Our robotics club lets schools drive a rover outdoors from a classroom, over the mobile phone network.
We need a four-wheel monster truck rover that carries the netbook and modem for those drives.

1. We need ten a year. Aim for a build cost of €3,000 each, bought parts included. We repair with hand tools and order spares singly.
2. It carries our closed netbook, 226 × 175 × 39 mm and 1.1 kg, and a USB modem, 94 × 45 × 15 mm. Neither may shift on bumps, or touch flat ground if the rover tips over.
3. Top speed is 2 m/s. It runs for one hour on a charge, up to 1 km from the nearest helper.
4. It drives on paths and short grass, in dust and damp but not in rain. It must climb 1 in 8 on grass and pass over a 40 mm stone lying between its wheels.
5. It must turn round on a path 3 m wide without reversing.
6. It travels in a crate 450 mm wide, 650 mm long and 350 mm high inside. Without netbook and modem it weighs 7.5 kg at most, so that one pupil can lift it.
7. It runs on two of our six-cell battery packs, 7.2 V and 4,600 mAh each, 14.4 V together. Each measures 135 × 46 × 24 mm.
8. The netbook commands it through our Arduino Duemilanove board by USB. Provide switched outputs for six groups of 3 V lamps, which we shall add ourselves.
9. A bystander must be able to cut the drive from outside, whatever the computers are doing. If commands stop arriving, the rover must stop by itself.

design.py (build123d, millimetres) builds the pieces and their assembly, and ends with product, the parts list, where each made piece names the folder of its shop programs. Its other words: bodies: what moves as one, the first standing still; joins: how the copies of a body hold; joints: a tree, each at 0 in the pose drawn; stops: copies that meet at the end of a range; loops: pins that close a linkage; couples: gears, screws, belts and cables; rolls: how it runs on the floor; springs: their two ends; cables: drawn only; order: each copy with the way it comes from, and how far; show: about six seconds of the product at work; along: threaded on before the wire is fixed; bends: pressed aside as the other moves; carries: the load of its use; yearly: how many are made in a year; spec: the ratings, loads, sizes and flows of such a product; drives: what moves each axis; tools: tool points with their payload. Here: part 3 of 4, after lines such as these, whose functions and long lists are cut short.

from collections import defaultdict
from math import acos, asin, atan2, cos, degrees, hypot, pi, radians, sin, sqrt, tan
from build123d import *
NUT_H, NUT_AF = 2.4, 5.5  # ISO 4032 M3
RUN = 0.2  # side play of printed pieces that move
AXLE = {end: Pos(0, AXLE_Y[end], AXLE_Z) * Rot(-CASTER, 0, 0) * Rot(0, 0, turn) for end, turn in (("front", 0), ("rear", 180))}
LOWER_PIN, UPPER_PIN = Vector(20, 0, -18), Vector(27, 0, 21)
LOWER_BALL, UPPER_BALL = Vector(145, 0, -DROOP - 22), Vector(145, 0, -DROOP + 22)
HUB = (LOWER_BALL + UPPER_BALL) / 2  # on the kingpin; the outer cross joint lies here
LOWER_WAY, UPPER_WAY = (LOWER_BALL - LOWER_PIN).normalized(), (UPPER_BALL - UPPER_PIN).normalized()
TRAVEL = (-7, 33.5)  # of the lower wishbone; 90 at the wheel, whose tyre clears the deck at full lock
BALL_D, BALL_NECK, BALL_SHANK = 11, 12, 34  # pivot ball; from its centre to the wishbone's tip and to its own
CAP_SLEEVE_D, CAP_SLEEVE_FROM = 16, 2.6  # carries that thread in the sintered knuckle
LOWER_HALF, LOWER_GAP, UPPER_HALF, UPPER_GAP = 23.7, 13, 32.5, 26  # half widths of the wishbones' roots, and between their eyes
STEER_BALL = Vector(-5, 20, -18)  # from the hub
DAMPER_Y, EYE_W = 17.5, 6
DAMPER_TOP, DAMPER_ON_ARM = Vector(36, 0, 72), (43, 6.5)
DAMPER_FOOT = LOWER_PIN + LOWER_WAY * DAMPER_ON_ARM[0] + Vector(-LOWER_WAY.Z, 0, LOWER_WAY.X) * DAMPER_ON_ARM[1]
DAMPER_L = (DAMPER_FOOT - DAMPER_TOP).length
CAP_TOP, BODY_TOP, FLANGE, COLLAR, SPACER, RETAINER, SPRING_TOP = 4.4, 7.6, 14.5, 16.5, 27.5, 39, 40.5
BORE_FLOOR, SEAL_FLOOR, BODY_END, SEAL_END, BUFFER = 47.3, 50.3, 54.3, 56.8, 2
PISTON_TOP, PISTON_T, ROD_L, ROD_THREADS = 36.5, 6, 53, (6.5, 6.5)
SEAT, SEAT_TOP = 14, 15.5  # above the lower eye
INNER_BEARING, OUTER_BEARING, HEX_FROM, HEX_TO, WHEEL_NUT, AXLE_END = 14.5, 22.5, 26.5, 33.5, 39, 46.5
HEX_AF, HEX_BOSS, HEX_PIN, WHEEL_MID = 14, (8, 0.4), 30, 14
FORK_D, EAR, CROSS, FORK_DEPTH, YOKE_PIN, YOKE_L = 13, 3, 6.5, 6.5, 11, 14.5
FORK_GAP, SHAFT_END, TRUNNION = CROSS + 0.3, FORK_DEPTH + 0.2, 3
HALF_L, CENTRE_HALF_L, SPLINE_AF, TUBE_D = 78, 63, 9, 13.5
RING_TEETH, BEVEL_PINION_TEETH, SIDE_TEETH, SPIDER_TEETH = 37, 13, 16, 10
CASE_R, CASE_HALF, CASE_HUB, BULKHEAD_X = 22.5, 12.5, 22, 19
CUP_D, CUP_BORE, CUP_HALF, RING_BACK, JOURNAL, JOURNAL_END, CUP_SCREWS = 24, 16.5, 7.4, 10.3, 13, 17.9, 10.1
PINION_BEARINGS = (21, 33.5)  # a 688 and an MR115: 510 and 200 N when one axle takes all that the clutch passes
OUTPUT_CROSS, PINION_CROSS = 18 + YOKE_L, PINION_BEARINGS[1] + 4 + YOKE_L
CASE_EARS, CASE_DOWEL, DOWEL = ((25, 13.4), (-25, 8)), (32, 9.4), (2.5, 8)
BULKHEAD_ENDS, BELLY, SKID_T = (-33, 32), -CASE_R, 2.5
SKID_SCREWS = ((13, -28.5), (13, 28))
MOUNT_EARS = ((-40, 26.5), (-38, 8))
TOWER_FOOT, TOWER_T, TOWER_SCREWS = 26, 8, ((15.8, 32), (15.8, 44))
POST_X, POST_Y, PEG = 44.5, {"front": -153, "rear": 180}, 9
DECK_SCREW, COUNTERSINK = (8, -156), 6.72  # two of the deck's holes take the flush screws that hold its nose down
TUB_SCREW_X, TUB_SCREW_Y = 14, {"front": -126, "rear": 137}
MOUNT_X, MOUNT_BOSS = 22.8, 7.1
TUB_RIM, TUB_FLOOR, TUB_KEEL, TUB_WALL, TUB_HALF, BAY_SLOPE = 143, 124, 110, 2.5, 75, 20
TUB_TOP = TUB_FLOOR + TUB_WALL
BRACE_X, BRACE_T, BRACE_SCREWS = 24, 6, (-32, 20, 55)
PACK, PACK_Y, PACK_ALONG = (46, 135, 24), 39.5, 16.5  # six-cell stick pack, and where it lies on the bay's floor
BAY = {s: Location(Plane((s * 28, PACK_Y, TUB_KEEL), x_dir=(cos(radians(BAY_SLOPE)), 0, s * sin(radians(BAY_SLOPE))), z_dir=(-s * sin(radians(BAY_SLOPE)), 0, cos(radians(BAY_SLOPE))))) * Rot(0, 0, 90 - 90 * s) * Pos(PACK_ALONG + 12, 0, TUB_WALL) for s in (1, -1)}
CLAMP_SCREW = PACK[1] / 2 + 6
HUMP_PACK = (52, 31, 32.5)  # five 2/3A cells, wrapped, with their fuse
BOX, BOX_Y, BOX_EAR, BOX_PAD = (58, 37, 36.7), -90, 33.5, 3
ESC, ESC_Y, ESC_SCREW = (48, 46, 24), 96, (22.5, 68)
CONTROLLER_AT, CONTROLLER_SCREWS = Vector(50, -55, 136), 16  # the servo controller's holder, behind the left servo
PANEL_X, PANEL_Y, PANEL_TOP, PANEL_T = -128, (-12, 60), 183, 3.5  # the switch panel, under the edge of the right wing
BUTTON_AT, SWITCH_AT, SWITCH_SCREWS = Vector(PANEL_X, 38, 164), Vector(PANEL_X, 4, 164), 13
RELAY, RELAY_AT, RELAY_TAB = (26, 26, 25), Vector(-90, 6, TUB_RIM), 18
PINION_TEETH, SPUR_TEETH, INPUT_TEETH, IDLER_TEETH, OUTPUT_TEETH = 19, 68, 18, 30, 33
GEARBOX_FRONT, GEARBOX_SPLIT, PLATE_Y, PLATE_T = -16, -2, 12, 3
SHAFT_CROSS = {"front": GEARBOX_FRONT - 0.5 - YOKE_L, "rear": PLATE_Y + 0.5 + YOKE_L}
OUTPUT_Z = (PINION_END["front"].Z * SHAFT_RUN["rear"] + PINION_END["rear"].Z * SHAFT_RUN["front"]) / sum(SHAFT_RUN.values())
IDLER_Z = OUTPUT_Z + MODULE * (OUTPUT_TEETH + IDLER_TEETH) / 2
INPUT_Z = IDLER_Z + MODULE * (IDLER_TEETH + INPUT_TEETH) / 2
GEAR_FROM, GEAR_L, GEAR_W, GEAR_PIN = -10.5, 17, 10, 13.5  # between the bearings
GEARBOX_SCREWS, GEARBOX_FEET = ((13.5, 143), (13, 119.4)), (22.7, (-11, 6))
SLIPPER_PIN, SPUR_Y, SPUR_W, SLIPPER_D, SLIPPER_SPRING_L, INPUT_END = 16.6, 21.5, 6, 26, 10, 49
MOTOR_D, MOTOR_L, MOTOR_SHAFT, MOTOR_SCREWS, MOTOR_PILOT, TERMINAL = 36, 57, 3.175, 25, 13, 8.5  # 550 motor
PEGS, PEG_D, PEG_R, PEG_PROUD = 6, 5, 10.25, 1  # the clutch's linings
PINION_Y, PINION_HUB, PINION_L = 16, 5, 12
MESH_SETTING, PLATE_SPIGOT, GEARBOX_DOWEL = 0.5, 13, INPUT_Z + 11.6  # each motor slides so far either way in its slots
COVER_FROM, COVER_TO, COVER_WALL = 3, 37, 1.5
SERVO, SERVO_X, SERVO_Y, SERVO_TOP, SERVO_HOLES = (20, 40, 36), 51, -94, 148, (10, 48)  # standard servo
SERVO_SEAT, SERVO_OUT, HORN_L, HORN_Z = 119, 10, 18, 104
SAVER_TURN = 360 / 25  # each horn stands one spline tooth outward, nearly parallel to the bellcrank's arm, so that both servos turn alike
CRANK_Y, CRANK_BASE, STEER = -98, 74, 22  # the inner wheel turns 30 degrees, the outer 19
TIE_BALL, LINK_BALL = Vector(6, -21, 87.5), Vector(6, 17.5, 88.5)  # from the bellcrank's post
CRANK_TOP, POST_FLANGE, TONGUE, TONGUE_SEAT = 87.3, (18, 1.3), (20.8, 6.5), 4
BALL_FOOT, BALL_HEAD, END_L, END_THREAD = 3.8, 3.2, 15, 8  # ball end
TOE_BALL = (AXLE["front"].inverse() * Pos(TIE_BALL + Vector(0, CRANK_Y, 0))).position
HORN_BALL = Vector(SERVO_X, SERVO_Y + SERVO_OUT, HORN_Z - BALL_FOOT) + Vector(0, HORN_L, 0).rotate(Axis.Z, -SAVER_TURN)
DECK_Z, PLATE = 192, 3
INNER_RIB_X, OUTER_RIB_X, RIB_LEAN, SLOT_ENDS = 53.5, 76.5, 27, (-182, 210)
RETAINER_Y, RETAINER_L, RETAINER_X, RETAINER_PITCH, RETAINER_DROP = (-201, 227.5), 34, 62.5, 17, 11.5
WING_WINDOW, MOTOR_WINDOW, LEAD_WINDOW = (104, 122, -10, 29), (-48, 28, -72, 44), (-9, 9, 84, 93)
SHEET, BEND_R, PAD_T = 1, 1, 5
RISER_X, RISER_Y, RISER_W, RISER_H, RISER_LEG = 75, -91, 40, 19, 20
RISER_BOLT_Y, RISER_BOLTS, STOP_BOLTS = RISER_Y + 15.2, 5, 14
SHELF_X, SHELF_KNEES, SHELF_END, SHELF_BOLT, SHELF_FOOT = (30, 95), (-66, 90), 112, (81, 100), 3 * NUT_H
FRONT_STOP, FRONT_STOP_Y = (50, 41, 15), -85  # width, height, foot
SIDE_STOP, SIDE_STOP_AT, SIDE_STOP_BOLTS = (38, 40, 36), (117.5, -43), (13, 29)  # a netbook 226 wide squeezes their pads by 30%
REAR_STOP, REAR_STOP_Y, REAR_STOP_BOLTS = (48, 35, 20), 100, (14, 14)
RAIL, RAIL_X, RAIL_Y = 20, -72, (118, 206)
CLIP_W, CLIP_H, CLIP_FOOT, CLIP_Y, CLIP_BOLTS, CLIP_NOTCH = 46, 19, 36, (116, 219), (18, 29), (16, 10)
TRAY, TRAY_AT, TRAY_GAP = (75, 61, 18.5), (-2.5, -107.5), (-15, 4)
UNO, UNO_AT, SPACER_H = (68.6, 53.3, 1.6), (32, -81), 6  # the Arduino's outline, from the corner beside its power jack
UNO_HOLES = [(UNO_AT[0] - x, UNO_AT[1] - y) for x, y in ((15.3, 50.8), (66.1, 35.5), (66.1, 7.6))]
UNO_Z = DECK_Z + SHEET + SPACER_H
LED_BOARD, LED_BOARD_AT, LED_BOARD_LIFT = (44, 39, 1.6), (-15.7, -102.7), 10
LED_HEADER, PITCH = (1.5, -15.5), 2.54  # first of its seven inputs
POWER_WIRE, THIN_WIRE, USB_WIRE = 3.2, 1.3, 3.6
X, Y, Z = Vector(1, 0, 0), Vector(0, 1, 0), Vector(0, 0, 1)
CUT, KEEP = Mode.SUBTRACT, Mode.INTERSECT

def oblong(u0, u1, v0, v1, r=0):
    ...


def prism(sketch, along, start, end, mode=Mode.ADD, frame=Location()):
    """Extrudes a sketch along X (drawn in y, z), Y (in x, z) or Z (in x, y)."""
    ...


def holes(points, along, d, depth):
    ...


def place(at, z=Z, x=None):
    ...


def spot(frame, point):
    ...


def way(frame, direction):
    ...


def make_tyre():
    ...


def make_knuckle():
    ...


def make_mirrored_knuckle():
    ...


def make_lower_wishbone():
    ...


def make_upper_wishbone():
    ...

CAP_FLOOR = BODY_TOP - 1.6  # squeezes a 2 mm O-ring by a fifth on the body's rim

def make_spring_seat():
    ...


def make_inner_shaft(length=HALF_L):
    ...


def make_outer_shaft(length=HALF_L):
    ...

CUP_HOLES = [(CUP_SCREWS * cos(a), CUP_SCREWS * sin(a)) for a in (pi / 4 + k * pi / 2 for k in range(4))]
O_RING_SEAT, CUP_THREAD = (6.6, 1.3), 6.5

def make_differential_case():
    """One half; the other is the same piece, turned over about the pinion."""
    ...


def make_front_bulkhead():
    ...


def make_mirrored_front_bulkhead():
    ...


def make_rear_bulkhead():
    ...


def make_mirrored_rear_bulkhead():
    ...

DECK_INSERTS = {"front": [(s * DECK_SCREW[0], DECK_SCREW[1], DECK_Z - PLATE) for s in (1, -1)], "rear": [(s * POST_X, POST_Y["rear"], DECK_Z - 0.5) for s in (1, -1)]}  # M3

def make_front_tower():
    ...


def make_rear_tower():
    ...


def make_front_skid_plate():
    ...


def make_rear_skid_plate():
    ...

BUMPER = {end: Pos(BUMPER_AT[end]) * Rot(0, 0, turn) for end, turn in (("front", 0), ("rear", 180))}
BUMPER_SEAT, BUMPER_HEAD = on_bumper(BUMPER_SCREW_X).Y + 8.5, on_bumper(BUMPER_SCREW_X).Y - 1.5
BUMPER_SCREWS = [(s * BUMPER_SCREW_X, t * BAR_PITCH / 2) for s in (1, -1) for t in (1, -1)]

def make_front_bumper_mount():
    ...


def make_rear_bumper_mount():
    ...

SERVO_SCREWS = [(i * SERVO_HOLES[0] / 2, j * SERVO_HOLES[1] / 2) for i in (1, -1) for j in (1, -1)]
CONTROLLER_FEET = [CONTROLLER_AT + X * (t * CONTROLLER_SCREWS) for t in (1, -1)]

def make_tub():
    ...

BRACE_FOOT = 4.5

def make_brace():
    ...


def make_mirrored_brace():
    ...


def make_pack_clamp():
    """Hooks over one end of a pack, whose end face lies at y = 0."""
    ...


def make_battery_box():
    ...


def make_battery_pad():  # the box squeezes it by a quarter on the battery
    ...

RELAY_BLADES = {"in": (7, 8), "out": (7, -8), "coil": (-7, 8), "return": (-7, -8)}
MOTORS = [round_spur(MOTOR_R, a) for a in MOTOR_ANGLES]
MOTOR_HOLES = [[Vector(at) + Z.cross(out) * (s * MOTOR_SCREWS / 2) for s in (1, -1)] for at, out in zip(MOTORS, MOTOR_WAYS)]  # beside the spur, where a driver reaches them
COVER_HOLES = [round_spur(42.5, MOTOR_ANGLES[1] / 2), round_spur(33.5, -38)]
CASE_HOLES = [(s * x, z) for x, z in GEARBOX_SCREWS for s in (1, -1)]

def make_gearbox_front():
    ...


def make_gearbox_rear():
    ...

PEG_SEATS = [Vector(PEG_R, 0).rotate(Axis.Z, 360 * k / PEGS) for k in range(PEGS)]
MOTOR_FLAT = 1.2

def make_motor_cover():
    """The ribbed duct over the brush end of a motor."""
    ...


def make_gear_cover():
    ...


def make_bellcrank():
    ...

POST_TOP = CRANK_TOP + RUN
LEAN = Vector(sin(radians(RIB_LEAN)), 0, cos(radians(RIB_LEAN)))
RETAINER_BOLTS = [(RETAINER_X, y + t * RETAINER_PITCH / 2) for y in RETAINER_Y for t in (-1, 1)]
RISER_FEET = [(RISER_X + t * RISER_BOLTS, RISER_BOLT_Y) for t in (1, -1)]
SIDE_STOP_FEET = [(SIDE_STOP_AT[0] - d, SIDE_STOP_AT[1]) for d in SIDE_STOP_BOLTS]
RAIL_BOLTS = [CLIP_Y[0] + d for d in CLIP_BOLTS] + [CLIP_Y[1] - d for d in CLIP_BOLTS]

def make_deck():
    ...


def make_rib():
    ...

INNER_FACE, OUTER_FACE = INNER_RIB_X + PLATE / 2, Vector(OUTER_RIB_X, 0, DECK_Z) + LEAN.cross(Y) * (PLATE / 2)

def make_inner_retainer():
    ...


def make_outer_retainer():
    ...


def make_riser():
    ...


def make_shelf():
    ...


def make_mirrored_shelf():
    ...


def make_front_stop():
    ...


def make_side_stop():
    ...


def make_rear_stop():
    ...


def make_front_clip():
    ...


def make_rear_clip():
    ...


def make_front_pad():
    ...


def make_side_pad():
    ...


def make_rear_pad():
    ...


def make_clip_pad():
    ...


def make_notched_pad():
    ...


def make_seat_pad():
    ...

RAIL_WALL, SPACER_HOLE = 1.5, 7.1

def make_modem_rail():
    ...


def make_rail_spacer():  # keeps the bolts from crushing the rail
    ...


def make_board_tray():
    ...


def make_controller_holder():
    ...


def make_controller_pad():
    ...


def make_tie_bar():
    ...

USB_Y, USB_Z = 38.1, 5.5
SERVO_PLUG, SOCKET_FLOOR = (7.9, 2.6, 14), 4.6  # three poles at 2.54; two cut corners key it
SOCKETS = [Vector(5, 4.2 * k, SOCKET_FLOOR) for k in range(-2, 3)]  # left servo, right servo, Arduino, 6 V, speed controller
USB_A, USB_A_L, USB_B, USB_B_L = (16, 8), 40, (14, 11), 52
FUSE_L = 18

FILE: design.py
def make_pack_plug():
    with BuildPart() as plug:
        prism(oblong(-7.5, 7.5, -4, 4, 1.5), Y, -13, 13)
        prism(oblong(-9, 9, -0.3, 0.3), Z, 3.5, 4, CUT)
        holes([(s * 3.5, -13, 0) for s in (1, -1)], Y, POWER_WIRE + 0.1, 26)
    return plug.part

# ================================================================ Where everything goes, how it moves, and in what order it is fitted

PLACES, BODIES = defaultdict(list), defaultdict(list, chassis=[])
JOINS, JOINTS, LOOPS, COUPLES, SPRINGS, STOPS, BENDS = [], [], [], [], [], [], []
WORLD = Location()
PLUG_AT = Vector(46, 82, 160)  # of each drive pack
FUSE_AT = PLUG_AT + Vector(3.5, 26, 0)  # in its red lead
CAMERA_PLUG = Pos(-26, -47, TUB_TOP + USB_A[1] / 2)  # the far end of the camera's lead waits in the tub
CONTROLLER_BOARD = CONTROLLER_AT + Z * (SHEET + 1)


def put(piece, location, body="chassis"):
    """Places one more copy of a piece, and gives its name."""
    PLACES[piece].append(location)
    BODIES[body].append(f"{piece}-{len(PLACES[piece])}")
    return BODIES[body][-1]


def fit(copies, source=None, travel=20):
    """A step of the assembly: copies come in from that direction."""
    step = {"put": [copies] if isinstance(copies, str) else list(copies)}
    return step if source is None else {**step, "from": list(source), "travel": travel}


def thread_in(copies, *moves):
    """A step whose way in has several straight moves, listed from its place outward."""
    return {**fit(copies), "path": [list(move) for move in moves]}


def unit(name, steps, source=None, travel=20):
    """A group that is built aside, and the step that brings it in."""
    return [{"group": name, "steps": steps}, fit("@" + name, source, travel)]


def join(a, b, how):
    JOINS.append([a, b, how])
    return a


def joint(name, kind, on, at, axis, **more):
    JOINTS.append({"name": name, "type": kind, "on": on, "moves": name, "at": list(at), "axis": list(axis), **more})
    return name


def loop(a, b, at, axis, **more):
    LOOPS.append({"between": [a, b], "at": list(at), "axis": list(axis), **more})


def couple(follows, drive, ratio, between):
    COUPLES.append({"follows": follows, "drive": drive, "ratio": ratio, "between": between})


def screws(piece, frame, points, out, body="chassis", travel=26):
    """Screws whose heads bear at points and face out."""
    return fit([put(piece, frame * place(p, out), body) for p in points], way(frame, out), travel)


def locked(step, into):
    """The screws of a step go in with thread locker."""
    for copy in step["put"]:
        join(copy, into, "glue")
    return step


def nuts(frame, points, out, count, travel=6):
    return [fit([put("Nut M3", frame * place(Vector(p) + out * (k * NUT_H), out)) for p in points], way(frame, out), travel) for k in range(count)]


def bearing(kind, location, turning, fixed):
    return [put(f"{kind} bearing inner ring", location, turning), put(f"{kind} bearing outer ring", location, fixed)]


def spring_pin(frame, height, along, hub, body, length=10, travel=30):
    """A 2 mm spring pin across a hub that lies along the frame's z."""
    pin = put(f"Spring pin 2x{length}", frame * place(Z * height - along * (length / 2), along), body)
    return fit(join(pin, hub, "press"), way(frame, along), travel)

def drive_shaft(name, kind, inner, outer, across, pins):
    """A telescopic shaft of that kind, which comes as two halves with their crosses and yokes. inner and outer: (middle of the cross, way to the shaft that the yoke sits on, that shaft's body).
    pins: +1 if the inner yoke is pinned from above, -1 from below. Gives, for each end, its copies, the step that pins it on, and the half shaft's frame."""
    ends, line = [], (outer[0] - inner[0]).normalized()
    for (centre, hub, body), half, along, side in ((inner, "inner", line, pins), (outer, "outer", -line, -1)):
        cross = place(centre, hub, across.cross(hub) * (1 if across.cross(hub).Z * side > 0 else -1))
        frame, thin = place(centre, along, across.cross(along)), way(cross, X)
        yoke, block = put("Yoke", cross, body), put("Cross block", cross, f"{name} {half} cross")
        piece = put(f"{half.capitalize()} {kind}", frame, f"{name} {half} half")
        ends.append(([piece, block, yoke], spring_pin(cross, YOKE_PIN, X, yoke, body), frame, thin))
    joint(f"{name} inner cross", "hinge", inner[2], inner[0], ends[0][3])
    joint(f"{name} inner half", "hinge", f"{name} inner cross", inner[0], across)
    joint(f"{name} outer half", "slide", f"{name} inner half", (inner[0] + outer[0]) / 2, line)
    joint(f"{name} outer cross", "hinge", f"{name} outer half", outer[0], across)
    for ear in (1, -1):
        loop(f"{name} outer cross", outer[2], outer[0] + ends[1][3] * (ear * (FORK_GAP + EAR) / 2), ends[1][3])
    return [end[:3] for end in ends]


def link(name, piece, first, second):
    """A rod with a ball end on each side. first and second: (middle of the ball, way that its screw's head faces, the body that it is screwed to).
    Gives the steps that build it, and those of its two screws."""
    line = (second[0] - first[0]).normalized()
    shank = put(piece, place(first[0] + line * (END_L - END_THREAD), line), name)
    steps, fixings, turnbuckle = [fit(shank)], [], piece == "Tie rod"
    if turnbuckle:
        steps.append(fit(put("Tie rod nut", place(second[0] - line * END_L, -line), name), line, 12))
    right, left = ("Ball end", "Hollow ball"), ("Left-hand ball end", "Left-hand hollow ball")
    for (centre, head, body), along, (kind, ball) in ((first, line, left if turnbuckle else right), (second, -line, right)):
        upright = (head - along * head.dot(along)).normalized()
        socket = put(kind, place(centre, upright, along), name)
        if not turnbuckle:
            join(socket, shank, "glue")  # thread locker, once the length is set
        steps.append(fit([socket, put(ball, place(centre, head), body)], -along, 12))
        fixings.append(screws("Screw 2.9x13", WORLD, [centre + head * BALL_HEAD], head, body, 14))
    joint(name, "ball", first[2], first[0], line)
    loop(name, second[2], second[0], second[1], type="ball")
    return steps, fixings


def fit_damper(name, top, foot, outward, arm):
    """outward: the way that the heads of its two pins face."""
    down = (foot - top).normalized()
    frame, slider = place(top, down, outward.cross(down)), f"{name} rod"
    eye = frame * Pos(0, 0, DAMPER_L) * Rot(0, 180, 0)
    body, seal = put("Damper body", frame, name), put("Seal cap", frame, name)
    seat, piston = put("Spring seat", eye, slider), put("Piston", frame * Pos(0, 0, PISTON_TOP), slider)
    insert = put("Insert M3", eye * Pos(0, 0, SEAT_TOP), slider)
    piston_rod, spring = put("Damper rod", frame * Pos(0, 0, PISTON_TOP), slider), put("Damper spring", frame * Pos(0, 0, SPRING_TOP), slider)
    buffer = put("Bump rubber", eye * Pos(0, 0, SEAT_TOP), slider)
    steps = [
        fit(body), fit(put("Rod seal", frame * Pos(0, 0, SEAL_FLOOR + 0.9), name), down, 8), fit(join(seal, body, "press"), down, 8),
        *unit(f"{name} piston", [fit(piston), fit(join(piston_rod, piston, "glue"), down, 6)], -down, 85),  # with thread locker
        fit(put("Cap seal", frame * Pos(0, 0, (CAP_FLOOR + BODY_TOP) / 2), name), -down, 6), fit(put("Damper cap", frame, name), -down, 10),  # filled with silicone oil, but for 5 mm of air
        fit(put("Preload collar", frame * Pos(0, 0, COLLAR), name), down, 75), fit(put("Preload spacer", frame * Pos(0, 0, SPACER), name), down, 65),
        fit(put("Spring retainer", frame, name), down, 55), fit(spring, down, 52), fit(buffer, down, 10),
        *unit(f"{name} seat", [fit(seat), fit(join(insert, seat, "press"), -down, 8)], down, 10),  # heat-set
    ]
    join(piston_rod, insert, "glue")  # thread locker
    joint(name, "hinge", "chassis", top, outward)
    joint(slider, "slide", name, top + down * BORE_FLOOR, down)
    loop(slider, arm, foot, outward)
    SPRINGS.append({"copy": spring, "from": [name, list(top + down * SPRING_TOP)], "to": [slider, list(foot - down * SEAT)]})
    STOPS.extend([{"joint": arm, "at": TRAVEL[0], "between": [piston, body]}, {"joint": arm, "at": TRAVEL[1], "between": [buffer, seal]}])
    pins = [screws("Damper pin", WORLD, [top + outward * (EYE_W / 2 + RUN)], outward, travel=18), screws("Damper pin", WORLD, [foot + outward * (LOWER_HALF - DAMPER_Y)], outward, arm, 18)]
    return steps, pins


def fit_corner(end, side, output):
    """One wheel with its suspension; side is +1 or -1 in the axle frame, output the body of its side gear.
    Gives the steps on the axle, those of its dampers' top pins, those of the wheel, its steering ball and its name."""
    axle = AXLE[end]
    name = f"{end} {'left' if (side > 0) == (end == 'front') else 'right'}"
    at = lambda p: spot(axle, (side * p.X, p.Y, p.Z))
    to = lambda v: at(v) - axle.position
    out, back, up = to(X), to(Y), to(Z)
    lower, upper, knuckle, wheel = f"{name} suspension", f"{name} upper wishbone", f"{name} knuckle", f"{name} wheel"
    joint(lower, "hinge", "chassis", at(LOWER_PIN), back * -side, range=list(TRAVEL), holds_by="load", lifted=True)
    joint(upper, "hinge", "chassis", at(UPPER_PIN), back * -side)
    joint(knuckle, "ball", lower, at(LOWER_BALL), to((UPPER_BALL - LOWER_BALL).normalized()))
    loop(upper, knuckle, at(UPPER_BALL), up, type="ball")
    joint(wheel, "hinge", knuckle, at(HUB + X * OUTER_BEARING), X)

    (inner_half, inner_pin, _), (outer_half, outer_pin, tube_frame) = drive_shaft(f"{name} shaft", "shaft", (at(X * OUTPUT_CROSS), -out, output), (at(HUB), out, wheel), back, -1)
    steps = [fit(inner_half, out, 12), inner_pin]

    hub = place(at(HUB), out, up)
    carrier = put("Knuckle" if side > 0 else "Mirrored knuckle", place(at(HUB), up, out), knuckle)
    balls, sleeves = [], []
    for piece, body, pin, ball, along, turn in (("Lower wishbone", lower, LOWER_PIN, LOWER_BALL, LOWER_WAY, side), ("Upper wishbone", upper, UPPER_PIN, UPPER_BALL, UPPER_WAY, 1)):
        along = to(along)
        arm, stud = put(piece, place(at(pin), along.cross(back * turn), along), body), place(at(ball), -along, back)
        insert = join(put("Insert M5", stud * Pos(0, 0, BALL_NECK) * Rot(180, 0, 0), body), arm, "press")  # heat-set
        boot = put("Ball boot", stud, body)
        BENDS.append([boot, carrier])
        steps += unit(f"{name} {piece.lower()}", [fit(arm), fit(insert, along, 12)], along, 30)
        steps += [fit(join(boot, arm, "glue"), along, 10)]
        balls += [fit(join(put("Pivot ball", stud, body), insert, "glue"), along, 46)]  # thread locker keeps the camber set
        seat = place(at(ball), along, back)
        sleeve = join(put("Cap sleeve", seat * Pos(0, 0, CAP_SLEEVE_FROM), knuckle), carrier, "glue")
        sleeves += [fit(sleeve, along, 10)]
        balls += [locked(fit(put("Ball cap", seat, knuckle), along, 10), sleeve)]
    steps += [screws("Hinge pin", WORLD, [at(LOWER_PIN + Y * BULKHEAD_ENDS[0])], -back, travel=66), screws("Hinge pin", WORLD, [at(UPPER_PIN - Y * UPPER_HALF)], -back, upper, 66)]

    boot, hexagon_hub = put("Axle boot", tube_frame, f"{name} shaft outer half"), put("Wheel hexagon", hub * Rot(0, 0, 90), wheel)
    BENDS.append([boot, carrier])
    stub = [fit(outer_half), fit(put("Stub axle", hub, wheel), out, 12), outer_pin, fit(join(boot, outer_half[0], "glue"), way(tube_frame, Z), HALF_L)]
    steps += unit(f"{name} knuckle", [
        fit(carrier), *sleeves, fit(bearing("Wheel", hub * Pos(0, 0, INNER_BEARING), wheel, knuckle), -out, 24), fit(bearing("Wheel", hub * Pos(0, 0, OUTER_BEARING), wheel, knuckle), out, 8),
        *unit(f"{name} stub axle", stub, -out, 52), fit(hexagon_hub, out, 22), spring_pin(hub, HEX_PIN, X, hexagon_hub, wheel, 12),
    ], way(tube_frame, -Z), 45)
    steps, top_pins = steps + balls, []
    for t, which in ((-1, "outer"), (1, "inner")):
        parts, (top_pin, foot_pin) = fit_damper(f"{name} {which} damper", at(DAMPER_TOP + Y * (t * DAMPER_Y)), at(DAMPER_FOOT + Y * (t * DAMPER_Y)), back * t, lower)
        steps += [*unit(f"{name} {which} damper", parts, to((DAMPER_TOP - DAMPER_FOOT).normalized()), 100), foot_pin]
        top_pins.append(top_pin)

    middle = hub * Pos(0, 0, WHEEL_MID)
    rim, tyre = put("Wheel", middle * Rot(0, 0, 90), wheel), put(f"{end.capitalize()} tyre", place(middle.position, way(axle, X), up), wheel)
    shod = [fit(tyre), fit(put("Tyre insert", middle, wheel), out, 85), fit(join(rim, tyre, "glue"), out, 85)]
    return steps, top_pins, [*unit(f"{name} wheel", shod, out, 80), fit(put("Wheel nut", hub * Pos(0, 0, WHEEL_NUT), wheel), out, 12)], (at(HUB + STEER_BALL), -up, knuckle), name


def fit_differential(end):
    """Gives its steps, and the bodies of its pinion and of the side gears toward +x and -x of the axle frame."""
    axle = AXLE[end]
    out, back, up = (way(axle, v) for v in (X, Y, Z))
    pinion, carrier = joint(f"{end} pinion", "hinge", "chassis", spot(axle, Y * PINION_BEARINGS[1]), back), joint(f"{end} ring gear", "hinge", "chassis", axle.position, out)
    outputs = [joint(f"{end} differential", "hinge", carrier, spot(axle, X * JOURNAL), out), joint(f"{end} second side gear", "hinge", carrier, spot(axle, X * -JOURNAL), out)]
    sides = [axle * place((0, 0, 0), X * s, Z) for s in (1, -1)]
    cup, ring_gear = put("Differential cup", sides[0], carrier), put("Ring gear", sides[1] * Rot(0, 0, 90), carrier)
    seals = [put("Cup seal", frame * Pos(0, 0, CUP_HALF + O_RING_SEAT[1] / 2), carrier) for frame in sides]
    gears = [put("Side gear", frame, body) for frame, body in zip(sides, outputs)]
    spiders = [put("Spider gear", axle * place((0, 0, 0), Z * s, Y), joint(f"{end} spider {k}", "hinge", carrier, spot(axle, Z * (6 * s)), up * s)) for k, s in ((1, 1), (2, -1))]
    head = axle * place((0, 0, 0), Y, X)
    small = put("Bevel pinion", head, pinion)
    couple(carrier, pinion, BEVEL_PINION_TEETH / RING_TEETH, [ring_gear, small])
    for k, spider in enumerate(spiders):
        couple(f"{end} spider {k + 1}", outputs[0], -SIDE_TEETH / SPIDER_TEETH, [spider, gears[0]])
    couple(outputs[1], f"{end} spider 1", SPIDER_TEETH / SIDE_TEETH, [gears[1], spiders[0]])
    steps = [
        fit(cup), fit(seals[0], -out, 20), fit(gears[0], -out, 36), fit(spiders, -out, 16), fit(join(put("Spider pin", axle * Pos(0, 0, -11), carrier), cup, "glue"), up, 25),  # bonded oil-tight
        fit(put("Cup gasket", sides[0] * Pos(0, 0, -CUP_HALF), carrier), -out, 8),
        *unit(f"{end} ring gear", [fit(ring_gear), fit(seals[1], out, 8), fit(gears[1], out, 24)], -out, 12),
        locked(screws("Cup screw", sides[1], [(x, y, RING_BACK) for x, y in CUP_HOLES], Z, carrier, 10), cup),
        *[fit(bearing("Cup", frame * Pos(0, 0, JOURNAL), carrier, "chassis"), way(frame, Z), 15) for frame in sides],
        *unit(f"{end} pinion", [fit(small), *[fit(bearing(kind, head * Pos(0, 0, y), pinion, "chassis"), back, 26) for kind, y in zip(("Cup", "Shaft"), PINION_BEARINGS)]], back, 12),
    ]
    halves = [axle, axle * Rot(0, 180, 0)]
    for k, frame in enumerate(halves):  # each half brings one dowel
        case = put("Differential case", frame)
        dowel = join(put("Dowel", frame * place((-DOWEL[1] / 2, *CASE_DOWEL), X)), case, "press")
        steps += unit(f"{end} differential case {k + 1}", [fit(case), fit(dowel, way(frame, -X), 6)], way(frame, X), 28)
    steps += [screws("Screw 2.9x9.5", frame, [(3.5, y, z) for y, z in CASE_EARS], X, travel=22) for frame in halves]
    return steps, pinion, outputs


def fit_steering(balls):
    """The bellcrank and its four links. Gives the steps that hang the tie rods on the knuckles, those that build the bellcrank on its
    skid plate, those that link it up, and the screws of the servo savers."""
    post = Pos(0, CRANK_Y, 0)
    crank = joint("steering", "hinge", "chassis", (0, CRANK_Y, (CRANK_BASE + CRANK_TOP) / 2), Z, range=[-STEER, STEER])
    pivot = put("Crank post", post)
    on_plate = [fit(pivot, Z, 10), locked(screws("Bolt M3x10", post, [(0, 0, CRANK_BASE - TONGUE_SEAT)], -Z, travel=14), pivot), fit(put("Bellcrank", post, crank), Z, 16),
                fit(put("Washer M3", post * Pos(0, 0, POST_TOP)), Z, 5), locked(screws("Bolt M3x6", post, [(0, 0, POST_TOP + 0.5)], Z, travel=8), pivot)]
    before, after, last = [], [], []
    for s, side in ((1, "left"), (-1, "right")):
        flip, servo = lambda p: Vector(s * p.X, p.Y, p.Z), f"{side} servo"
        parts, (inner, outer) = link(f"front {side} tie rod", "Tie rod", (flip(TIE_BALL) + Y * CRANK_Y, Z, crank), balls[f"front {side}"])
        before += [*unit(f"front {side} tie rod", parts, way(AXLE["front"], Y), 20), outer]
        parts, (first, second) = link(f"{side} servo link", "Servo rod", (flip(LINK_BALL) + Y * CRANK_Y, Z, crank), (flip(HORN_BALL), -Z, servo))
        after += [inner, *unit(f"{side} servo link", parts, Z, 12), first]
        last += [second, screws("Bolt M3x8", WORLD, [(s * SERVO_X, SERVO_Y + SERVO_OUT, HORN_Z)], -Z, servo)]
    return before, on_plate, after, last


def fit_axle(end):
    """Gives the steps that build an axle and bring it to the tub, and those of its wheels."""
    axle, inward = AXLE[end], 1 if end == "front" else -1
    out, back, up = (way(axle, v) for v in (X, Y, Z))
    parts, pinion, outputs = fit_differential(end)
    steps = [*unit(f"{end} differential", parts), fit(put(f"{end.capitalize()} bulkhead", axle), out, 20), fit(put(f"Mirrored {end} bulkhead", axle), -out, 20)]
    wheels, balls, top_pins = [], {}, []
    for side, output in zip((1, -1), outputs):
        corner, pins, wheel, ball, name = fit_corner(end, side, output)
        steps, top_pins, wheels, balls[name] = steps + corner, top_pins + pins, wheels + wheel, ball
    mast = put(f"{end.capitalize()} tower", axle)
    inserts = [join(put("Insert M3", Pos(p)), mast, "press") for p in DECK_INSERTS[end]]  # heat-set
    steps += [*unit(f"{end} tower", [fit(mast), fit(inserts, Z, 7)], up, 60), screws("Screw 2.9x16", axle, [(s * x, -TOWER_T / 2, z) for x, z in TOWER_SCREWS for s in (1, -1)], -Y, travel=17), *top_pins]
    steps += [fit(put(f"{end.capitalize()} bumper mount", axle), -back, 20)]
    for s in (1, -1):
        steps += [screws(f"Screw 2.9x{length}", axle, [(s * (BULKHEAD_X + 0.1 + MOUNT_BOSS), *ear)], X * s) for ear, length in zip(MOUNT_EARS, (22, 13))]
    before, on_plate, after, last = fit_steering(balls) if end == "front" else ([], [], [], [])
    steps += [*before, *unit(f"{end} skid plate", [fit(put(f"{end.capitalize()} skid plate", axle)), *on_plate], -up, 60)]
    steps += [screws("Screw 2.9x9.5", axle, [(s * SKID_SCREWS[0][0], SKID_SCREWS[0][1], BELLY - SKID_T) for s in (1, -1)], -Z), *after]
    if end == "rear":
        for side, (name, ball) in zip((1, -1), balls.items()):
            parts, fixings = link(f"{name} toe link", "Tie rod", (spot(axle, (side * TOE_BALL.X, TOE_BALL.Y, TOE_BALL.Z)), up, "chassis"), ball)
            steps += [*unit(f"{name} toe link", parts, back, 12), *fixings]
    steps += [fit(put("Bumper", BUMPER[end]), Y * -inward, 15), screws("Screw 2.9x16", BUMPER[end], [(x, BUMPER_HEAD, z) for x, z in BUMPER_SCREWS], -Y)]
    (near, near_pin, frame), (far, far_pin, _) = drive_shaft(f"{end} centre shaft", "centre shaft", (spot(axle, Y * PINION_CROSS), -back, pinion), (Vector(0, SHAFT_CROSS[end], OUTPUT_Z), Y * inward, "drive"), X, 1)
    steps += [fit(near, back, 9), near_pin, fit(far, way(frame, Z), 50)]
    return [*unit(f"{end} axle", steps, Y * -inward, 40), far_pin, screws("Screw 2.9x13", WORLD, [(s * TUB_SCREW_X, TUB_SCREW_Y[end], TUB_TOP) for s in (1, -1)], Z, travel=32), *last], wheels


def fit_gearbox():
    """Gives the steps that build it with its motors, and the two motors' copies."""
    along = lambda y, z, x=0, tooth=Z: place((x, y, z), Y, tooth)
    drive, idler, first = (joint(name, "hinge", "chassis", (0, GEAR_FROM, z), Y) for name, z in (("drive", OUTPUT_Z), ("idler", IDLER_Z), ("input shaft", INPUT_Z)))
    front, gears, steps = put("Gearbox front", WORLD), {}, []
    steps += [fit(front), *[fit(bearing("Shaft", along(GEAR_FROM - 4, z), body, "chassis"), Y, 16) for z, body in ((INPUT_Z, first), (OUTPUT_Z, drive))]]
    for kind, z, body in (("Input", INPUT_Z, first), ("Output", OUTPUT_Z, drive)):
        gears[kind] = put(f"{kind} gear", along(GEAR_FROM, z), body)
        steps += unit(f"{kind.lower()} shaft", [fit(put(f"{kind} shaft", along(0, z), body)), fit(gears[kind], -Y, 34), spring_pin(along(GEAR_FROM, z), GEAR_PIN, X, gears[kind], body)], Y, 26)
    gears["Idler"] = put("Idler gear", along(GEAR_FROM + 0.1, IDLER_Z, tooth=X), idler)
    steps += [fit(join(put("Idler pin", along(GEAR_FROM - 3.5, IDLER_Z)), front, "press"), Y, 14), fit(gears["Idler"], Y, 22)]
    steps += [fit(bearing("Shaft", along(GEAR_FROM + GEAR_L, z), body, "chassis"), Y, 45) for z, body in ((INPUT_Z, first), (OUTPUT_Z, drive))]
    steps += [fit(join(put("Dowel", along(GEARBOX_SPLIT - DOWEL[1] / 2, GEARBOX_DOWEL)), front, "press"), Y, 6)]
    steps += [fit(put("Gearbox rear", WORLD), Y, 55), fit(put("Motor plate", Pos(0, PLATE_Y + PLATE_T, 0) * Rot(90, 0, 0)), Y, 40)]
    hub = put("Slipper hub", along(0, INPUT_Z), first)
    steps += [screws("Screw 2.9x25", WORLD, [(x, PLATE_Y + PLATE_T, z) for x, z in CASE_HOLES], Y), fit(hub, Y, 38), spring_pin(along(0, INPUT_Z), SLIPPER_PIN, X, hub, first, 8, 60)]
    couple(idler, drive, -OUTPUT_TEETH / IDLER_TEETH, [gears["Idler"], gears["Output"]])
    couple(first, idler, -IDLER_TEETH / INPUT_TEETH, [gears["Input"], gears["Idler"]])

    # The spur runs free on its shaft and carries six phenolic pegs, which rub on the steel hub and pressure plate. A spring presses
    # them with 125 N: at a friction of 0.35 the clutch slips at 0.9 N m. The spur is listed as one with the shaft
    spur, motors, pinions = put("Spur gear", along(SPUR_Y, INPUT_Z), first), [], []
    for (x, z), name in zip(MOTORS, ("upper motor", "lower motor")):
        outward = Vector(x, 0, z - INPUT_Z).normalized()
        face = along(PLATE_Y, z, x, outward)
        motors.append([put("Motor", face), put("Motor rotor", face, joint(name, "hinge", "chassis", face.position, Y))])
        steps += [fit(motors[-1], -Y, 20), fit(join(put("Motor cover", face), motors[-1][0], "glue"), -Y, 20)]
        pinion = put("Motor pinion", face * Pos(0, 0, PINION_Y - PLATE_Y), name)
        pinions += [fit(pinion, Y, 14), locked(screws("Set screw", face, [(MOTOR_FLAT + 4, 0, PINION_Y - PLATE_Y + PINION_HUB / 2)], X, name, 20), pinion)]
        couple(name, first, -SPUR_TEETH / PINION_TEETH, [pinion, spur])
    y = SPUR_Y + SPUR_W + PEG_PROUD + 2
    steps += [screws("Bolt M3x8", WORLD, [(p.X, PLATE_Y + PLATE_T, p.Y) for pair in MOTOR_HOLES for p in pair], Y), *pinions]
    pegs = [join(put("Friction peg", along(SPUR_Y - PEG_PROUD, INPUT_Z) * Pos(p), first), spur, "press") for p in PEG_SEATS]
    stack = [put("Pressure plate", along(y - 2, INPUT_Z), first), put("Slipper spring", along(y, INPUT_Z), first),
             put("Slipper washer", along(y + SLIPPER_SPRING_L, INPUT_Z), first), put("Slipper nut", along(y + SLIPPER_SPRING_L + 1, INPUT_Z), first)]
    steps += [*unit("spur", [fit(spur), fit(pegs, Y, 9)], Y, 32), *[fit(copy, Y, 32) for copy in stack]]
    steps += [fit(put("Gear cover", WORLD), Y, 50), screws("Bolt M3x25", WORLD, [(x, COVER_TO, z) for x, z in COVER_HOLES], Y)]
    return steps, motors


def fit_tub():
    """Gives the steps that fill the tub, and the copies of the motors and servos."""
    parts, motors = fit_gearbox()
    tub = put("Tub", WORLD)
    steps = [fit(tub), fit(join(put("USB A plug", CAMERA_PLUG), tub, "rests"), Z)]
    for s in (1, -1):
        steps += [fit(put("Drive pack", BAY[s]), Z, 40), fit(put("Pack plug", Pos(s * PLUG_AT.X, PLUG_AT.Y, PLUG_AT.Z)), Z)]
        steps += [fit([put("Pack clamp", BAY[s] * Rot(0, 0, turn) * Pos(0, PACK[1] / 2, 0)) for turn in (0, 180)], Z, 40), screws("Screw 2.9x13", BAY[s], [(0, t * CLAMP_SCREW, -TUB_WALL) for t in (1, -1)], -Z)]
        steps += [fit(put("Fuse holder", Pos(s * FUSE_AT.X, FUSE_AT.Y, FUSE_AT.Z)), Z)]
    box = Pos(0, BOX_Y, TUB_TOP)
    lid = put("Battery box", box)
    cushion = join(put("Battery pad", box * Pos(0, 0, BOX[2] - 2 - BOX_PAD)), lid, "glue")
    steps += [fit(put("Servo battery", box), Z), *unit("battery box", [fit(lid), fit(cushion, -Z, 38)], Z, 40), screws("Screw 2.9x9.5", box, [(s * BOX_EAR, 0, 2.5) for s in (1, -1)], Z)]
    steps += [fit(put("Stop button", place(BUTTON_AT, -X, Z)), -X, 34), fit(put("Button nut", place(BUTTON_AT + X * PANEL_T, X, Z)), X, 30)]
    switch = place(SWITCH_AT, -X, Z)
    steps += [fit(put("Servo switch", switch), -X), screws("Screw 2.9x9.5", switch, [(t * SWITCH_SCREWS, 0, 2) for t in (1, -1)], Z)]
    steps += [fit(put("Relay", Pos(RELAY_AT)), Z), screws("Screw 2.9x9.5", Pos(RELAY_AT), [(0, RELAY_TAB, 2.5)], Z)]
    steps += [fit(put("Speed controller", Pos(0, ESC_Y, TUB_TOP)), Z, 30), screws("Screw 2.9x9.5", WORLD, [(s * ESC_SCREW[0], ESC_SCREW[1], TUB_TOP + 2.5) for s in (1, -1)], Z)]
    steps += [*unit("gearbox", parts, Z, 70), screws("Screw 2.9x16", WORLD, [(s * GEARBOX_FEET[0], y, TUB_KEEL + 10) for s in (1, -1) for y in GEARBOX_FEET[1]], -Z, travel=28)]
    servos = []
    for s, side in ((1, "left"), (-1, "right")):
        seat, horn = Pos(s * SERVO_X, SERVO_Y, SERVO_SEAT), Pos(s * SERVO_X, SERVO_Y + SERVO_OUT, HORN_Z)
        name = joint(f"{side} servo", "hinge", "chassis", horn.position + Z * 8, Z)
        servos.append([put("Servo", seat), put("Servo output", horn, name)])
        steps += [fit([*servos[-1], put("Servo lid", seat)], -Z, 32), screws("Screw 2.9x9.5", seat, [(u, v, -2.5) for u, v in SERVO_SCREWS], -Z)]
        steps += [fit(put("Servo saver", horn * Rot(0, 0, -s * SAVER_TURN), name), -Z, 8)]
    holder = put("Controller holder", Pos(CONTROLLER_AT))
    tape = join(put("Controller pad", Pos(CONTROLLER_AT + Z * SHEET)), holder, "glue")
    controller = join(put("Servo controller", Pos(CONTROLLER_BOARD)), tape, "glue")
    plugs = [join(put("Servo plug", Pos(CONTROLLER_BOARD + socket)), controller, "press") for socket in SOCKETS]  # held by the sockets' pins
    steps += [fit(holder, Z), screws("Screw 2.9x9.5", WORLD, [foot + Z * SHEET for foot in CONTROLLER_FEET], Z), fit(tape, Z), fit(controller, Z), fit(plugs, Z, 10)]
    return steps, motors, servos


def fit_braces():
    steps = [fit([put("Brace", WORLD), put("Mirrored brace", WORLD)], -Z, 50), screws("Screw 2.9x19", WORLD, [(s * BRACE_X, y, TUB_KEEL - 10) for s in (1, -1) for y in BRACE_SCREWS], -Z)]
    return steps + [screws("Screw 2.9x16", axle, [(s * SKID_SCREWS[1][0], SKID_SCREWS[1][1], BELLY - SKID_T - BRACE_FOOT) for s in (1, -1)], -Z) for axle in AXLE.values()]


def padded(name, frame, pad_name):
    """An upright tab with a pad glued on each face."""
    tab = put(name, frame)
    pads = [join(put(pad_name, frame * Pos(0, y, 0) * Rot(90, 0, 0)), tab, "glue") for y in (0, SHEET + PAD_T)]
    return unit(tab, [fit(tab), fit(pads[0], way(frame, -Y), 8), fit(pads[1], way(frame, Y), 8)], Z), tab

def fit_deck():
    top, under = Pos(0, 0, DECK_Z), Pos(0, 0, DECK_Z - PLATE)
    deck = put("Deck", under)
    steps = [fit(deck), fit(join(put("Edge trim", under * Pos(0, MOTOR_WINDOW[2], 0)), deck, "glue"), Y, 4)]

    def bolted(length, points, low, high, heads_up=False):
        """Bolts through the deck, each locked by two nuts."""
        heads, ends = ((high, low) if heads_up else (low, high))
        out = Z if heads_up else -Z
        return [screws(f"Bolt M3x{length}", top, [(x, y, heads) for x, y in points], out, travel=length + 1), *nuts(top, [(x, y, ends) for x, y in points], -out, 2)]

    ribs = []
    for s in (1, -1):
        side, rib_screws = lambda points: [(s * x, y) for x, y in points], []
        for y, length in zip(RETAINER_Y, (12, 25)):
            for name, face, lean, out in (("Outer retainer", OUTER_FACE, LEAN, Y.cross(LEAN)), ("Inner retainer", Vector(INNER_FACE, 0, DECK_Z), Z, -X)):
                frame = Pos(s * face.X, y, face.Z) * Rot(0, 0, 90 - 90 * s)
                angle, seats = put(name, frame), [lean * -RETAINER_DROP + Y * (t * (RETAINER_L / 2 - 5)) for t in (1, -1)]
                clinched = [join(put("Clinch nut", frame * place(p - out * SHEET, -out)), angle, "press") for p in seats]
                ribs += unit(angle, [fit(angle), fit(clinched, way(frame, -out), 3)], Y * (1 if y > 0 else -1), 40)
                studs = screws("Rib stud", frame, [p + out * 9 for p in seats], out, travel=13)
                for stud, clinch in zip(studs["put"], clinched):
                    join(stud, clinch, "glue")  # thread locker
                rib_screws += [studs, screws("Lock nut M3", frame, [p + out * PLATE for p in seats], out, travel=7)]
            ribs += bolted(length, [p for p in side(RETAINER_BOLTS) if p[1] * y > 0], -PLATE - 2 * SHEET, 0)
        for x, lean in ((INNER_RIB_X, Z), (OUTER_RIB_X, LEAN)):
            lean = Vector(s * lean.X, 0, lean.Z)
            normal = Y.cross(lean)
            ribs.append(fit(put("Rib", place(Vector(s * x, 0, DECK_Z) - lean * DECK_Z - normal * (PLATE / 2), normal, Y)), lean, 90))
        ribs += rib_screws

        steps += padded("Side stop", top * Pos(s * SIDE_STOP_AT[0], SIDE_STOP_AT[1], 0) * Rot(0, 0, 90 * s), "Side pad")[0] + bolted(10, side(SIDE_STOP_FEET), -PLATE, SHEET, heads_up=True)
        riser = put("Riser", top * Pos(s * RISER_X, RISER_Y, 0))
        clinched = [join(put("Clinch nut", top * place((s * RISER_X + t * STOP_BOLTS, RISER_BOLT_Y, RISER_H - SHEET), -Z)), riser, "press") for t in (1, -1)]
        feet = [join(put("Clinch nut", top * Pos(x, y, SHEET)), riser, "press") for x, y in side(RISER_FEET)]
        steps += unit(riser, [fit(riser), thread_in(clinched, Z * -3, Y * 20), thread_in(feet, Z * 3, Y * 20)], Z)
        steps += [screws("Bolt M3x6", under, [(x, y, 0) for x, y in side(RISER_FEET)], -Z, travel=7)]
    steps += padded("Rear stop", top * Pos(0, REAR_STOP_Y, 0), "Rear pad")[0] + bolted(10, [(t * REAR_STOP_BOLTS[0], REAR_STOP_Y + REAR_STOP_BOLTS[1]) for t in (1, -1)], -PLATE, SHEET, heads_up=True)

    steps += [fit(put("Board tray", top * Pos(*TRAY_AT, 0)), Z), fit([put("Short spacer", top * Pos(x, y, SHEET)) for x, y in UNO_HOLES], Z)]
    board = Pos(*UNO_AT, UNO_Z)
    arduino = [put(name, board) for name in ("Arduino", "Arduino sockets", "Arduino cans")]
    lift = SHEET + SPACER_H + UNO[2]
    steps += [fit(arduino, Z), *bolted(20, UNO_HOLES[:1], -PLATE, lift), fit([put("Long spacer", top * Pos(x, y, lift)) for x, y in UNO_HOLES[1:]], Z)]
    steps += [fit(put("LED board", top * Pos(*LED_BOARD_AT, lift + LED_BOARD_LIFT)), Z), *bolted(30, UNO_HOLES[1:], -PLATE, lift + LED_BOARD_LIFT + LED_BOARD[2])]
    steps += [fit(join(put("USB B plug", board * Pos(-2, -USB_Y, UNO[2] + USB_Z)), arduino[2], "press"), X, 10)]  # held by the socket's spring tabs

    for s, shelf in ((1, "Shelf"), (-1, "Mirrored shelf")):
        foot = (s * SHELF_BOLT[0], SHELF_BOLT[1])
        # Three nuts, run down one by one on the upright bolt, are the shelf's rear foot.
        steps += [screws("Bolt M3x20", under, [(*foot, 0)], -Z, travel=21), *nuts(top, [(*foot, 0)], Z, 3, 18), fit(put(shelf, top), Z), *nuts(top, [(*foot, SHELF_FOOT + SHEET)], Z, 2, 10)]
        steps += padded("Front stop", top * Pos(s * RISER_X, FRONT_STOP_Y, RISER_H + SHEET), "Front pad")[0]
        steps += [screws("Bolt M3x6", top, [(s * RISER_X + t * STOP_BOLTS, RISER_BOLT_Y, RISER_H + 2 * SHEET) for t in (1, -1)], Z, travel=7)]

    steps += [*ribs, fit(put("Modem rail", top * Pos(RAIL_X, 0, RAIL / 2)), Z), fit([put("Rail spacer", top * Pos(RAIL_X, y, RAIL_WALL)) for y in RAIL_BOLTS], Z)]
    for name, pad_name, y, turn, bolts in (("Front clip", "Clip pad", CLIP_Y[0], 0, RAIL_BOLTS[:2]), ("Rear clip", "Notched pad", CLIP_Y[1], 180, RAIL_BOLTS[2:])):
        frame = top * Pos(RAIL_X, y, RAIL) * Rot(0, 0, turn)
        parts, clip = padded(name, frame, pad_name)
        steps += parts + bolted(30, [(RAIL_X, b) for b in bolts], -PLATE, RAIL + SHEET, heads_up=True) + [fit(join(put("Seat pad", frame * Pos(0, 0, SHEET)), clip, "glue"), Z)]

    bar = top * Pos(0, POST_Y["rear"], 0)
    steps = [*unit("deck", steps, Z, 40), thread_in(put("Tie bar", bar), X * 12, Z * 40), screws("Bolt M3x12", bar, [(s * POST_X, 0, 5.5) for s in (1, -1)], Z, travel=15)]
    steps += [screws("Deck screw", top, [(s * DECK_SCREW[0], DECK_SCREW[1], 0) for s in (1, -1)], Z, travel=11)]
    for name, frame in LOOSE_PLUGS:
        steps.append(fit(join(put(name, frame), deck, "rests"), way(frame, X), 20))
    return steps


# The netbook's three leads wait on the wings, the modem's other end behind the rear stop.
LOOSE_PLUGS = [(name, Pos(x, y, DECK_Z + USB_A[1] / 2) * Rot(0, 0, turn)) for name, x, y, turn in (
    ("White USB A plug", -84, 62, 180), ("USB A plug", -84, 44, 180), ("USB A plug", 84, 44, 0), ("USB A plug", -36, 164, -40))]

TUB_STEPS, MOTOR_COPIES, SERVO_COPIES = fit_tub()
(FRONT_STEPS, FRONT_WHEELS), (REAR_STEPS, REAR_WHEELS) = fit_axle("front"), fit_axle("rear")
ORDER = TUB_STEPS + FRONT_STEPS + REAR_STEPS + fit_braces() + FRONT_WHEELS + REAR_WHEELS + fit_deck()


def copies(name, piece):
    return [location * piece for location in PLACES[name]]


# ================================================================ Cables

CABLES = []
RED, DARK, WHITE, YELLOW, ORANGE, SLEEVE = (f"{colour} rubber" for colour in ("#d8321e", "#17171a", "#f2efe4", "#e8c820", "#f08a2c", "#3fa4e8"))


def cable(d, finish, *points):
    """A cable on the chassis, laid smoothly through points."""
    points = [Vector(p) for p in points]
    legs = [(b - a).normalized() for a, b in zip(points, points[1:])]
    ways = [legs[0], *((a + b).normalized() for a, b in zip(legs, legs[1:])), legs[-1]]
    CABLES.append({"d": d, "finish": finish, "through": [["chassis", list(p), list(w)] for p, w in zip(points, ways)]})


def lead(colours, across, *points):
    """Thin cores side by side."""
    for k, colour in enumerate(colours):
        cable(THIN_WIRE, colour, *(Vector(p) + across * (THIN_WIRE * (k - (len(colours) - 1) / 2)) for p in points))


def jumper(colour, start, end, height, *via):
    """A wire from an upright pin to another, with a sleeve shrunk over each."""
    start, end = Vector(start), Vector(end)
    reach = (end - start) * 0.5
    cable(THIN_WIRE, colour, start, (start.X, start.Y, height - 7), *(via or [(start.X + reach.X, start.Y + reach.Y, height)]), (end.X, end.Y, height - 7), end)
    for p in (start, end):
        cable(2.2, SLEEVE, (p.X, p.Y, height - 14), (p.X, p.Y, height - 7))


def swept(start, out, toward, d=THIN_WIRE):
    """The points of a quarter bend, of three diameters' radius, by which a wire leaves its terminal."""
    return [start + (out * sin(radians(a)) + toward.normalized() * (1 - cos(radians(a)))) * (3 * d) for a in (0, 20, 55, 90)]


def tail(frame, length=USB_A_L):
    """The first two points of the cable that leaves a moulded plug."""
    return spot(frame, X * length), spot(frame, X * (length + 3))


def wire_drive():
    esc_top = TUB_TOP + ESC[2] - 6
    land = lambda s, y: [(s * 21.5, y, esc_top + 8), (s * 21.5, y, esc_top)]
    blade = lambda name, toward, d=THIN_WIRE: swept(RELAY_AT + Vector(*RELAY_BLADES[name], RELAY[2] + 5), Z, toward, d)
    contact = lambda s: swept(BUTTON_AT + Vector(32, s * 4, 0), X, Z)
    cable(THIN_WIRE, RED, *blade("in", Y), (-85, 25, 177), (-90, 32, 175), *contact(-1)[::-1])
    cable(THIN_WIRE, RED, *contact(1), (-93, 39, 176), (-96, 29, 179), *blade("coil", Y)[::-1])
    cable(THIN_WIRE, DARK, *blade("return", Y + X), (-91, 10, 180), (-84, 36, 185), (-60, 62, 184), (-10, 84, 180), (14, 83, 170), *land(1, 81.5))
    for s in (1, -1):
        for t, colour in ((1, RED), (-1, DARK)):
            cell = spot(BAY[s], (t * 11.5, s * PACK[1] / 2, 13))
            x, y = s * (PLUG_AT.X + t * 3.5), PLUG_AT.Y
            rise = [cell, cell + Y * 4, cell + Vector(0, 16, 9), ((cell.X + x) / 2, 131, 152), (x, FUSE_AT.Y + FUSE_L / 2 + 3, PLUG_AT.Z)]
            if colour == RED:
                cable(POWER_WIRE, colour, *rise, (x, FUSE_AT.Y + FUSE_L / 2, PLUG_AT.Z), (x, FUSE_AT.Y + 1, PLUG_AT.Z))
            cable(POWER_WIRE, colour, *([(x, FUSE_AT.Y - 1, PLUG_AT.Z), (x, FUSE_AT.Y - FUSE_L / 2, PLUG_AT.Z)] if colour == RED else rise), (x, y + 13, PLUG_AT.Z), (x, y + 1, PLUG_AT.Z))
            plug = [(x, y - 1, PLUG_AT.Z), (x, y - 13, PLUG_AT.Z)]
            if s < 0 and colour == RED:  # through the relay
                cable(POWER_WIRE, colour, *plug, (-52, 54, 168), (-66, 39, 179), *blade("in", X + Y * 2, POWER_WIRE)[::-1])
                cable(POWER_WIRE, colour, *blade("out", X * 2 + Y, POWER_WIRE), (-60, 20, 183), (-44, 48, 178), (-28, 64, 172), *land(s, 76.5))
            else:
                cable(POWER_WIRE, colour, *plug, (x - s * 5, y - 25 - 3 * t, 163), (s * 27, y - 21 - 3 * t, 167), *land(s, 79 - 2.5 * t))
        # The upper motor's wires run along the left of the tub, the lower one's along the right.
        (x, z), outward = MOTORS[s < 0], Vector(MOTORS[s < 0][0], 0, MOTORS[s < 0][1] - INPUT_Z).normalized()
        for t, colour in ((1, RED), (-1, DARK)):
            tag = Vector(x, PLATE_Y - MOTOR_L - 5, z) + outward.cross(Y) * (t * TERMINAL)
            side = s * (62 + 2 * t)
            bullet = [(side + s, -6, 171 + 3 * t), (side + s * 2, 16, 162 + 3 * t)]
            cable(POWER_WIRE, colour, tag, tag - Y * 13, (tag.X + s * 10, -79, min(tag.Z, 183) + 2 * (s < 0)), (side - s * 8, -72, 174 + 4 * t + 2 * s), (side, -35, 174 + 4 * t + 2 * s), *bullet, (side + s * 3, 42, 157 + t), (side + s * 2, 80, 164 + t),
                  (side - s * 3, 119 + 2 * t, 175), (s * 32, 122 + 2 * t, 178), (s * 22, 105 + 3 * t, 166), *land(s, 100 + 2.5 * t))
            cable(5.5, "steel", *bullet)  # a bullet connector in its sleeve


def socket(k, toward):
    """The first points of the lead on a plug of the servo controller."""
    return swept(CONTROLLER_BOARD + SOCKETS[k] + Z * SERVO_PLUG[2], Z, toward)


def wire_servos():
    case = lambda s: [(s * SERVO_X, -100, 159), (s * SERVO_X, -114, 155), (s * SERVO_X, -118.4, 146), (s * SERVO_X, -117, 141.5), (s * SERVO_X, SERVO_Y - SERVO[1] / 2, 140.5)]
    switch = lambda up: swept(SWITCH_AT + Vector(15.7, 0, up), X, -Y)
    three = (WHITE, RED, DARK)
    lead(three, X, *socket(0, -Y), (53, -84, 160), *case(1))
    lead(three, X, *socket(1, -Y - X), (47, -72, 165), (36, -92, 170), (10, -104, 169), (-24, -96, 169), (-44, -90, 163), *case(-1))
    lead((RED, DARK), X, (-16, BOX_Y + HUMP_PACK[1] / 2, TUB_TOP + 12), (-16, -69, TUB_TOP + 12), (-26, -60, 137), (-52, -54, 138), (-66, -42, 152), (-84, -26, 166), (-102, -14, 172), *switch(4)[::-1])
    lead((RED, DARK), X, *switch(-4), (-105, -8, 168), (-100, -16, 170), (-84, -29, 163), (-66, -46, 150), (-52, -58, 135), (-24, -64, 134), (10, -62, 142), (32, -54, 159), *socket(3, -X)[::-1])
    lead((WHITE, DARK), X, *socket(4, Y), (48, -20, 158), (42, 20, 156), (34, 48, 156), (14, 59, 146), (0, 63, 139), (0, 69, 138), (0, ESC_Y - ESC[1] / 2, 138))


def wire_boards():
    sockets, board = UNO_Z + UNO[2] + 8.5, UNO_Z + UNO[2] + LED_BOARD_LIFT + LED_BOARD[2]
    digital = lambda along: (UNO_AT[0] - along, UNO_AT[1] - 50.8, sockets)
    power = lambda along: Vector(UNO_AT[0] - along, UNO_AT[1] - 2.5, sockets)
    pin = lambda k: (LED_BOARD_AT[0] + LED_HEADER[0] + k * PITCH, LED_BOARD_AT[1] + LED_HEADER[1], board + 2.5)
    for k in range(6):  # outputs 2 to 7
        jumper(ORANGE if k < 4 else RED, digital(58.4 - k * PITCH), pin(k), 235 - k)
    jumper(DARK, digital(26.4), pin(6), 228)
    for k, (colour, start) in enumerate(((YELLOW, Vector(digital(29))), (RED, power(38.1)), (DARK, power(40.6)))):  # output 13, 5 V, ground
        over = [(start.X - 1, -122, 233), (-2, -98, 234)] if k == 0 else []
        cable(THIN_WIRE, colour, start, start + Z * (13 if k == 0 else 22), *over, (-11 - 3 * k, -77, 236 - k), (-22 - 1.3 * k, -64, 214), (-24 - 1.3 * k, -67, 192), (-22 - 1.3 * k, -78, 181), (0, -90 - 1.3 * k, 174),
              (30, -82 - 1.3 * k, 172), (42, -60 + 1.3 * k, 165), *(p + X * (1.3 * (k - 1)) for p in socket(2, -X)[::-1]))
        cable(2.2, SLEEVE, start + Z * 5, start + Z * (12 if k == 0 else 21))


def wire_usb():
    white, modem, camera, rear = (frame for _, frame in LOOSE_PLUGS)
    low = DECK_Z + USB_WIRE / 2 + 0.3
    cable(USB_WIRE, WHITE, *tail(Pos(UNO_AT[0] - 2, UNO_AT[1] - USB_Y, UNO_Z + UNO[2] + USB_Z), USB_B_L), (96, -109, 203), (85, -98, 200), (60, -97, 198), (45, -86, 197), (39, -62, low), (39, 36, low), (20, 57, low), (-28, 54, low), (-62, 33, low),
          (-98, 30, low), (-126, 24, 200), (-148, 31, 201), (-154, 49, 198), (-143, 61, 196), *tail(white)[::-1])
    cable(USB_WIRE, DARK, *tail(modem), (-139, 33, 195.5), (-128, 19, low), (-100, 17, low), (-76, 28, 198.2), (-68, 50, 197), (-69, 100, low), (-77, 122, 196), (-77, 206, 198), (-72, 222, 203), (-56, 227, 209), (-36, 217, 209), (-20, 198, 204),
          (-12, 174, 203), (0, 160, 198), (17, 148, low), (18, 134, low), (6, 131, 195), *tail(rear)[::-1])
    cable(USB_WIRE, DARK, *tail(camera), (136, 34, 196), (130, 18, 196), (115, 8, 192), (104, 0, 182), (80, -12, 183), (46, -22, 178), (30, -36, 162), (26, -44, 142), *tail(CAMERA_PLUG)[::-1])


for wire in (wire_drive, wire_servos, wire_boards, wire_usb):
    wire()

if __name__ == "__main__":
    tyre = make_tyre()
    assembly = Compound(children=[
        *copies("Deck", make_deck()),  # Deck
        *copies("Rib", make_rib()),  # Rib
        *copies("Inner retainer", make_inner_retainer()),  # Inner retainer
        *copies("Outer retainer", make_outer_retainer()),  # Outer retainer
        *copies("Riser", make_riser()),  # Riser
        *copies("Shelf", make_shelf()),  # Shelf
        *copies("Mirrored shelf", make_mirrored_shelf()),  # Mirrored shelf
        *copies("Front stop", make_front_stop()),  # Front stop
        *copies("Side stop", make_side_stop()),  # Side stop
        *copies("Rear stop", make_rear_stop()),  # Rear stop
        *copies("Front clip", make_front_clip()),  # Front clip
        *copies("Rear clip", make_rear_clip()),  # Rear clip
        *copies("Board tray", make_board_tray()),  # Board tray
        *copies("Controller holder", make_controller_holder()),  # Controller holder
        *copies("Modem rail", make_modem_rail()),  # Modem rail
        *copies("Rail spacer", make_rail_spacer()),  # Rail spacer
        *copies("Front pad", make_front_pad()),  # Front pad
        *copies("Side pad", make_side_pad()),  # Side pad
        *copies("Rear pad", make_rear_pad()),  # Rear pad
        *copies("Clip pad", make_clip_pad()),  # Clip pad
        *copies("Notched pad", make_notched_pad()),  # Notched pad
        *copies("Seat pad", make_seat_pad()),  # Seat pad
        *copies("Controller pad", make_controller_pad()),  # Controller pad
        *copies("Battery pad", make_battery_pad()),  # Battery pad
        *copies("Tub", make_tub()),  # Tub
        *copies("Front bulkhead", make_front_bulkhead()),  # Front bulkhead
        *copies("Mirrored front bulkhead", make_mirrored_front_bulkhead()),  # Mirrored front bulkhead
        *copies("Rear bulkhead", make_rear_bulkhead()),  # Rear bulkhead
        *copies("Mirrored rear bulkhead", make_mirrored_rear_bulkhead()),  # Mirrored rear bulkhead
        *copies("Front skid plate", make_front_skid_plate()),  # Front skid plate
        *copies("Rear skid plate", make_rear_skid_plate()),  # Rear skid plate
        *copies("Battery box", make_battery_box()),  # Battery box
        *copies("Motor cover", make_motor_cover()),  # Motor cover
        *copies("Tie bar", make_tie_bar()),  # Tie bar
        *copies("Brace", make_brace()),  # Brace
        *copies("Mirrored brace", make_mirrored_brace()),  # Mirrored brace
        *copies("Pack clamp", make_pack_clamp()),  # Pack clamp
        *copies("Front tower", make_front_tower()),  # Front tower
        *copies("Rear tower", make_rear_tower()),  # Rear tower
        *copies("Front bumper mount", make_front_bumper_mount()),  # Front bumper mount
        *copies("Rear bumper mount", make_rear_bumper_mount()),  # Rear bumper mount
        *copies("Lower wishbone", make_lower_wishbone()),  # Lower wishbone
        *copies("Upper wishbone", make_upper_wishbone()),  # Upper wishbone
        *copies("Inner shaft", make_inner_shaft()),  # Inner shaft
        *copies("Outer shaft", make_outer_shaft()),  # Outer shaft
        *copies("Inner centre shaft", make_inner_shaft(CENTRE_HALF_L)),  # Inner centre shaft
        *copies("Outer centre shaft", make_outer_shaft(CENTRE_HALF_L)),  # Outer centre shaft
        *copies("Differential case", make_differential_case()),  # Differential case
        *copies("Gearbox front", make_gearbox_front()),  # Gearbox front
        *copies("Gearbox rear", make_gearbox_rear()),  # Gearbox rear
        *copies("Gear cover", make_gear_cover()),  # Gear cover
        *copies("Bellcrank", make_bellcrank()),  # Bellcrank
        *copies("Spring seat", make_spring_seat()),  # Spring seat
        *copies("Knuckle", make_knuckle()),  # Knuckle
        *copies("Mirrored knuckle", make_mirrored_knuckle()),  # Mirrored knuckle
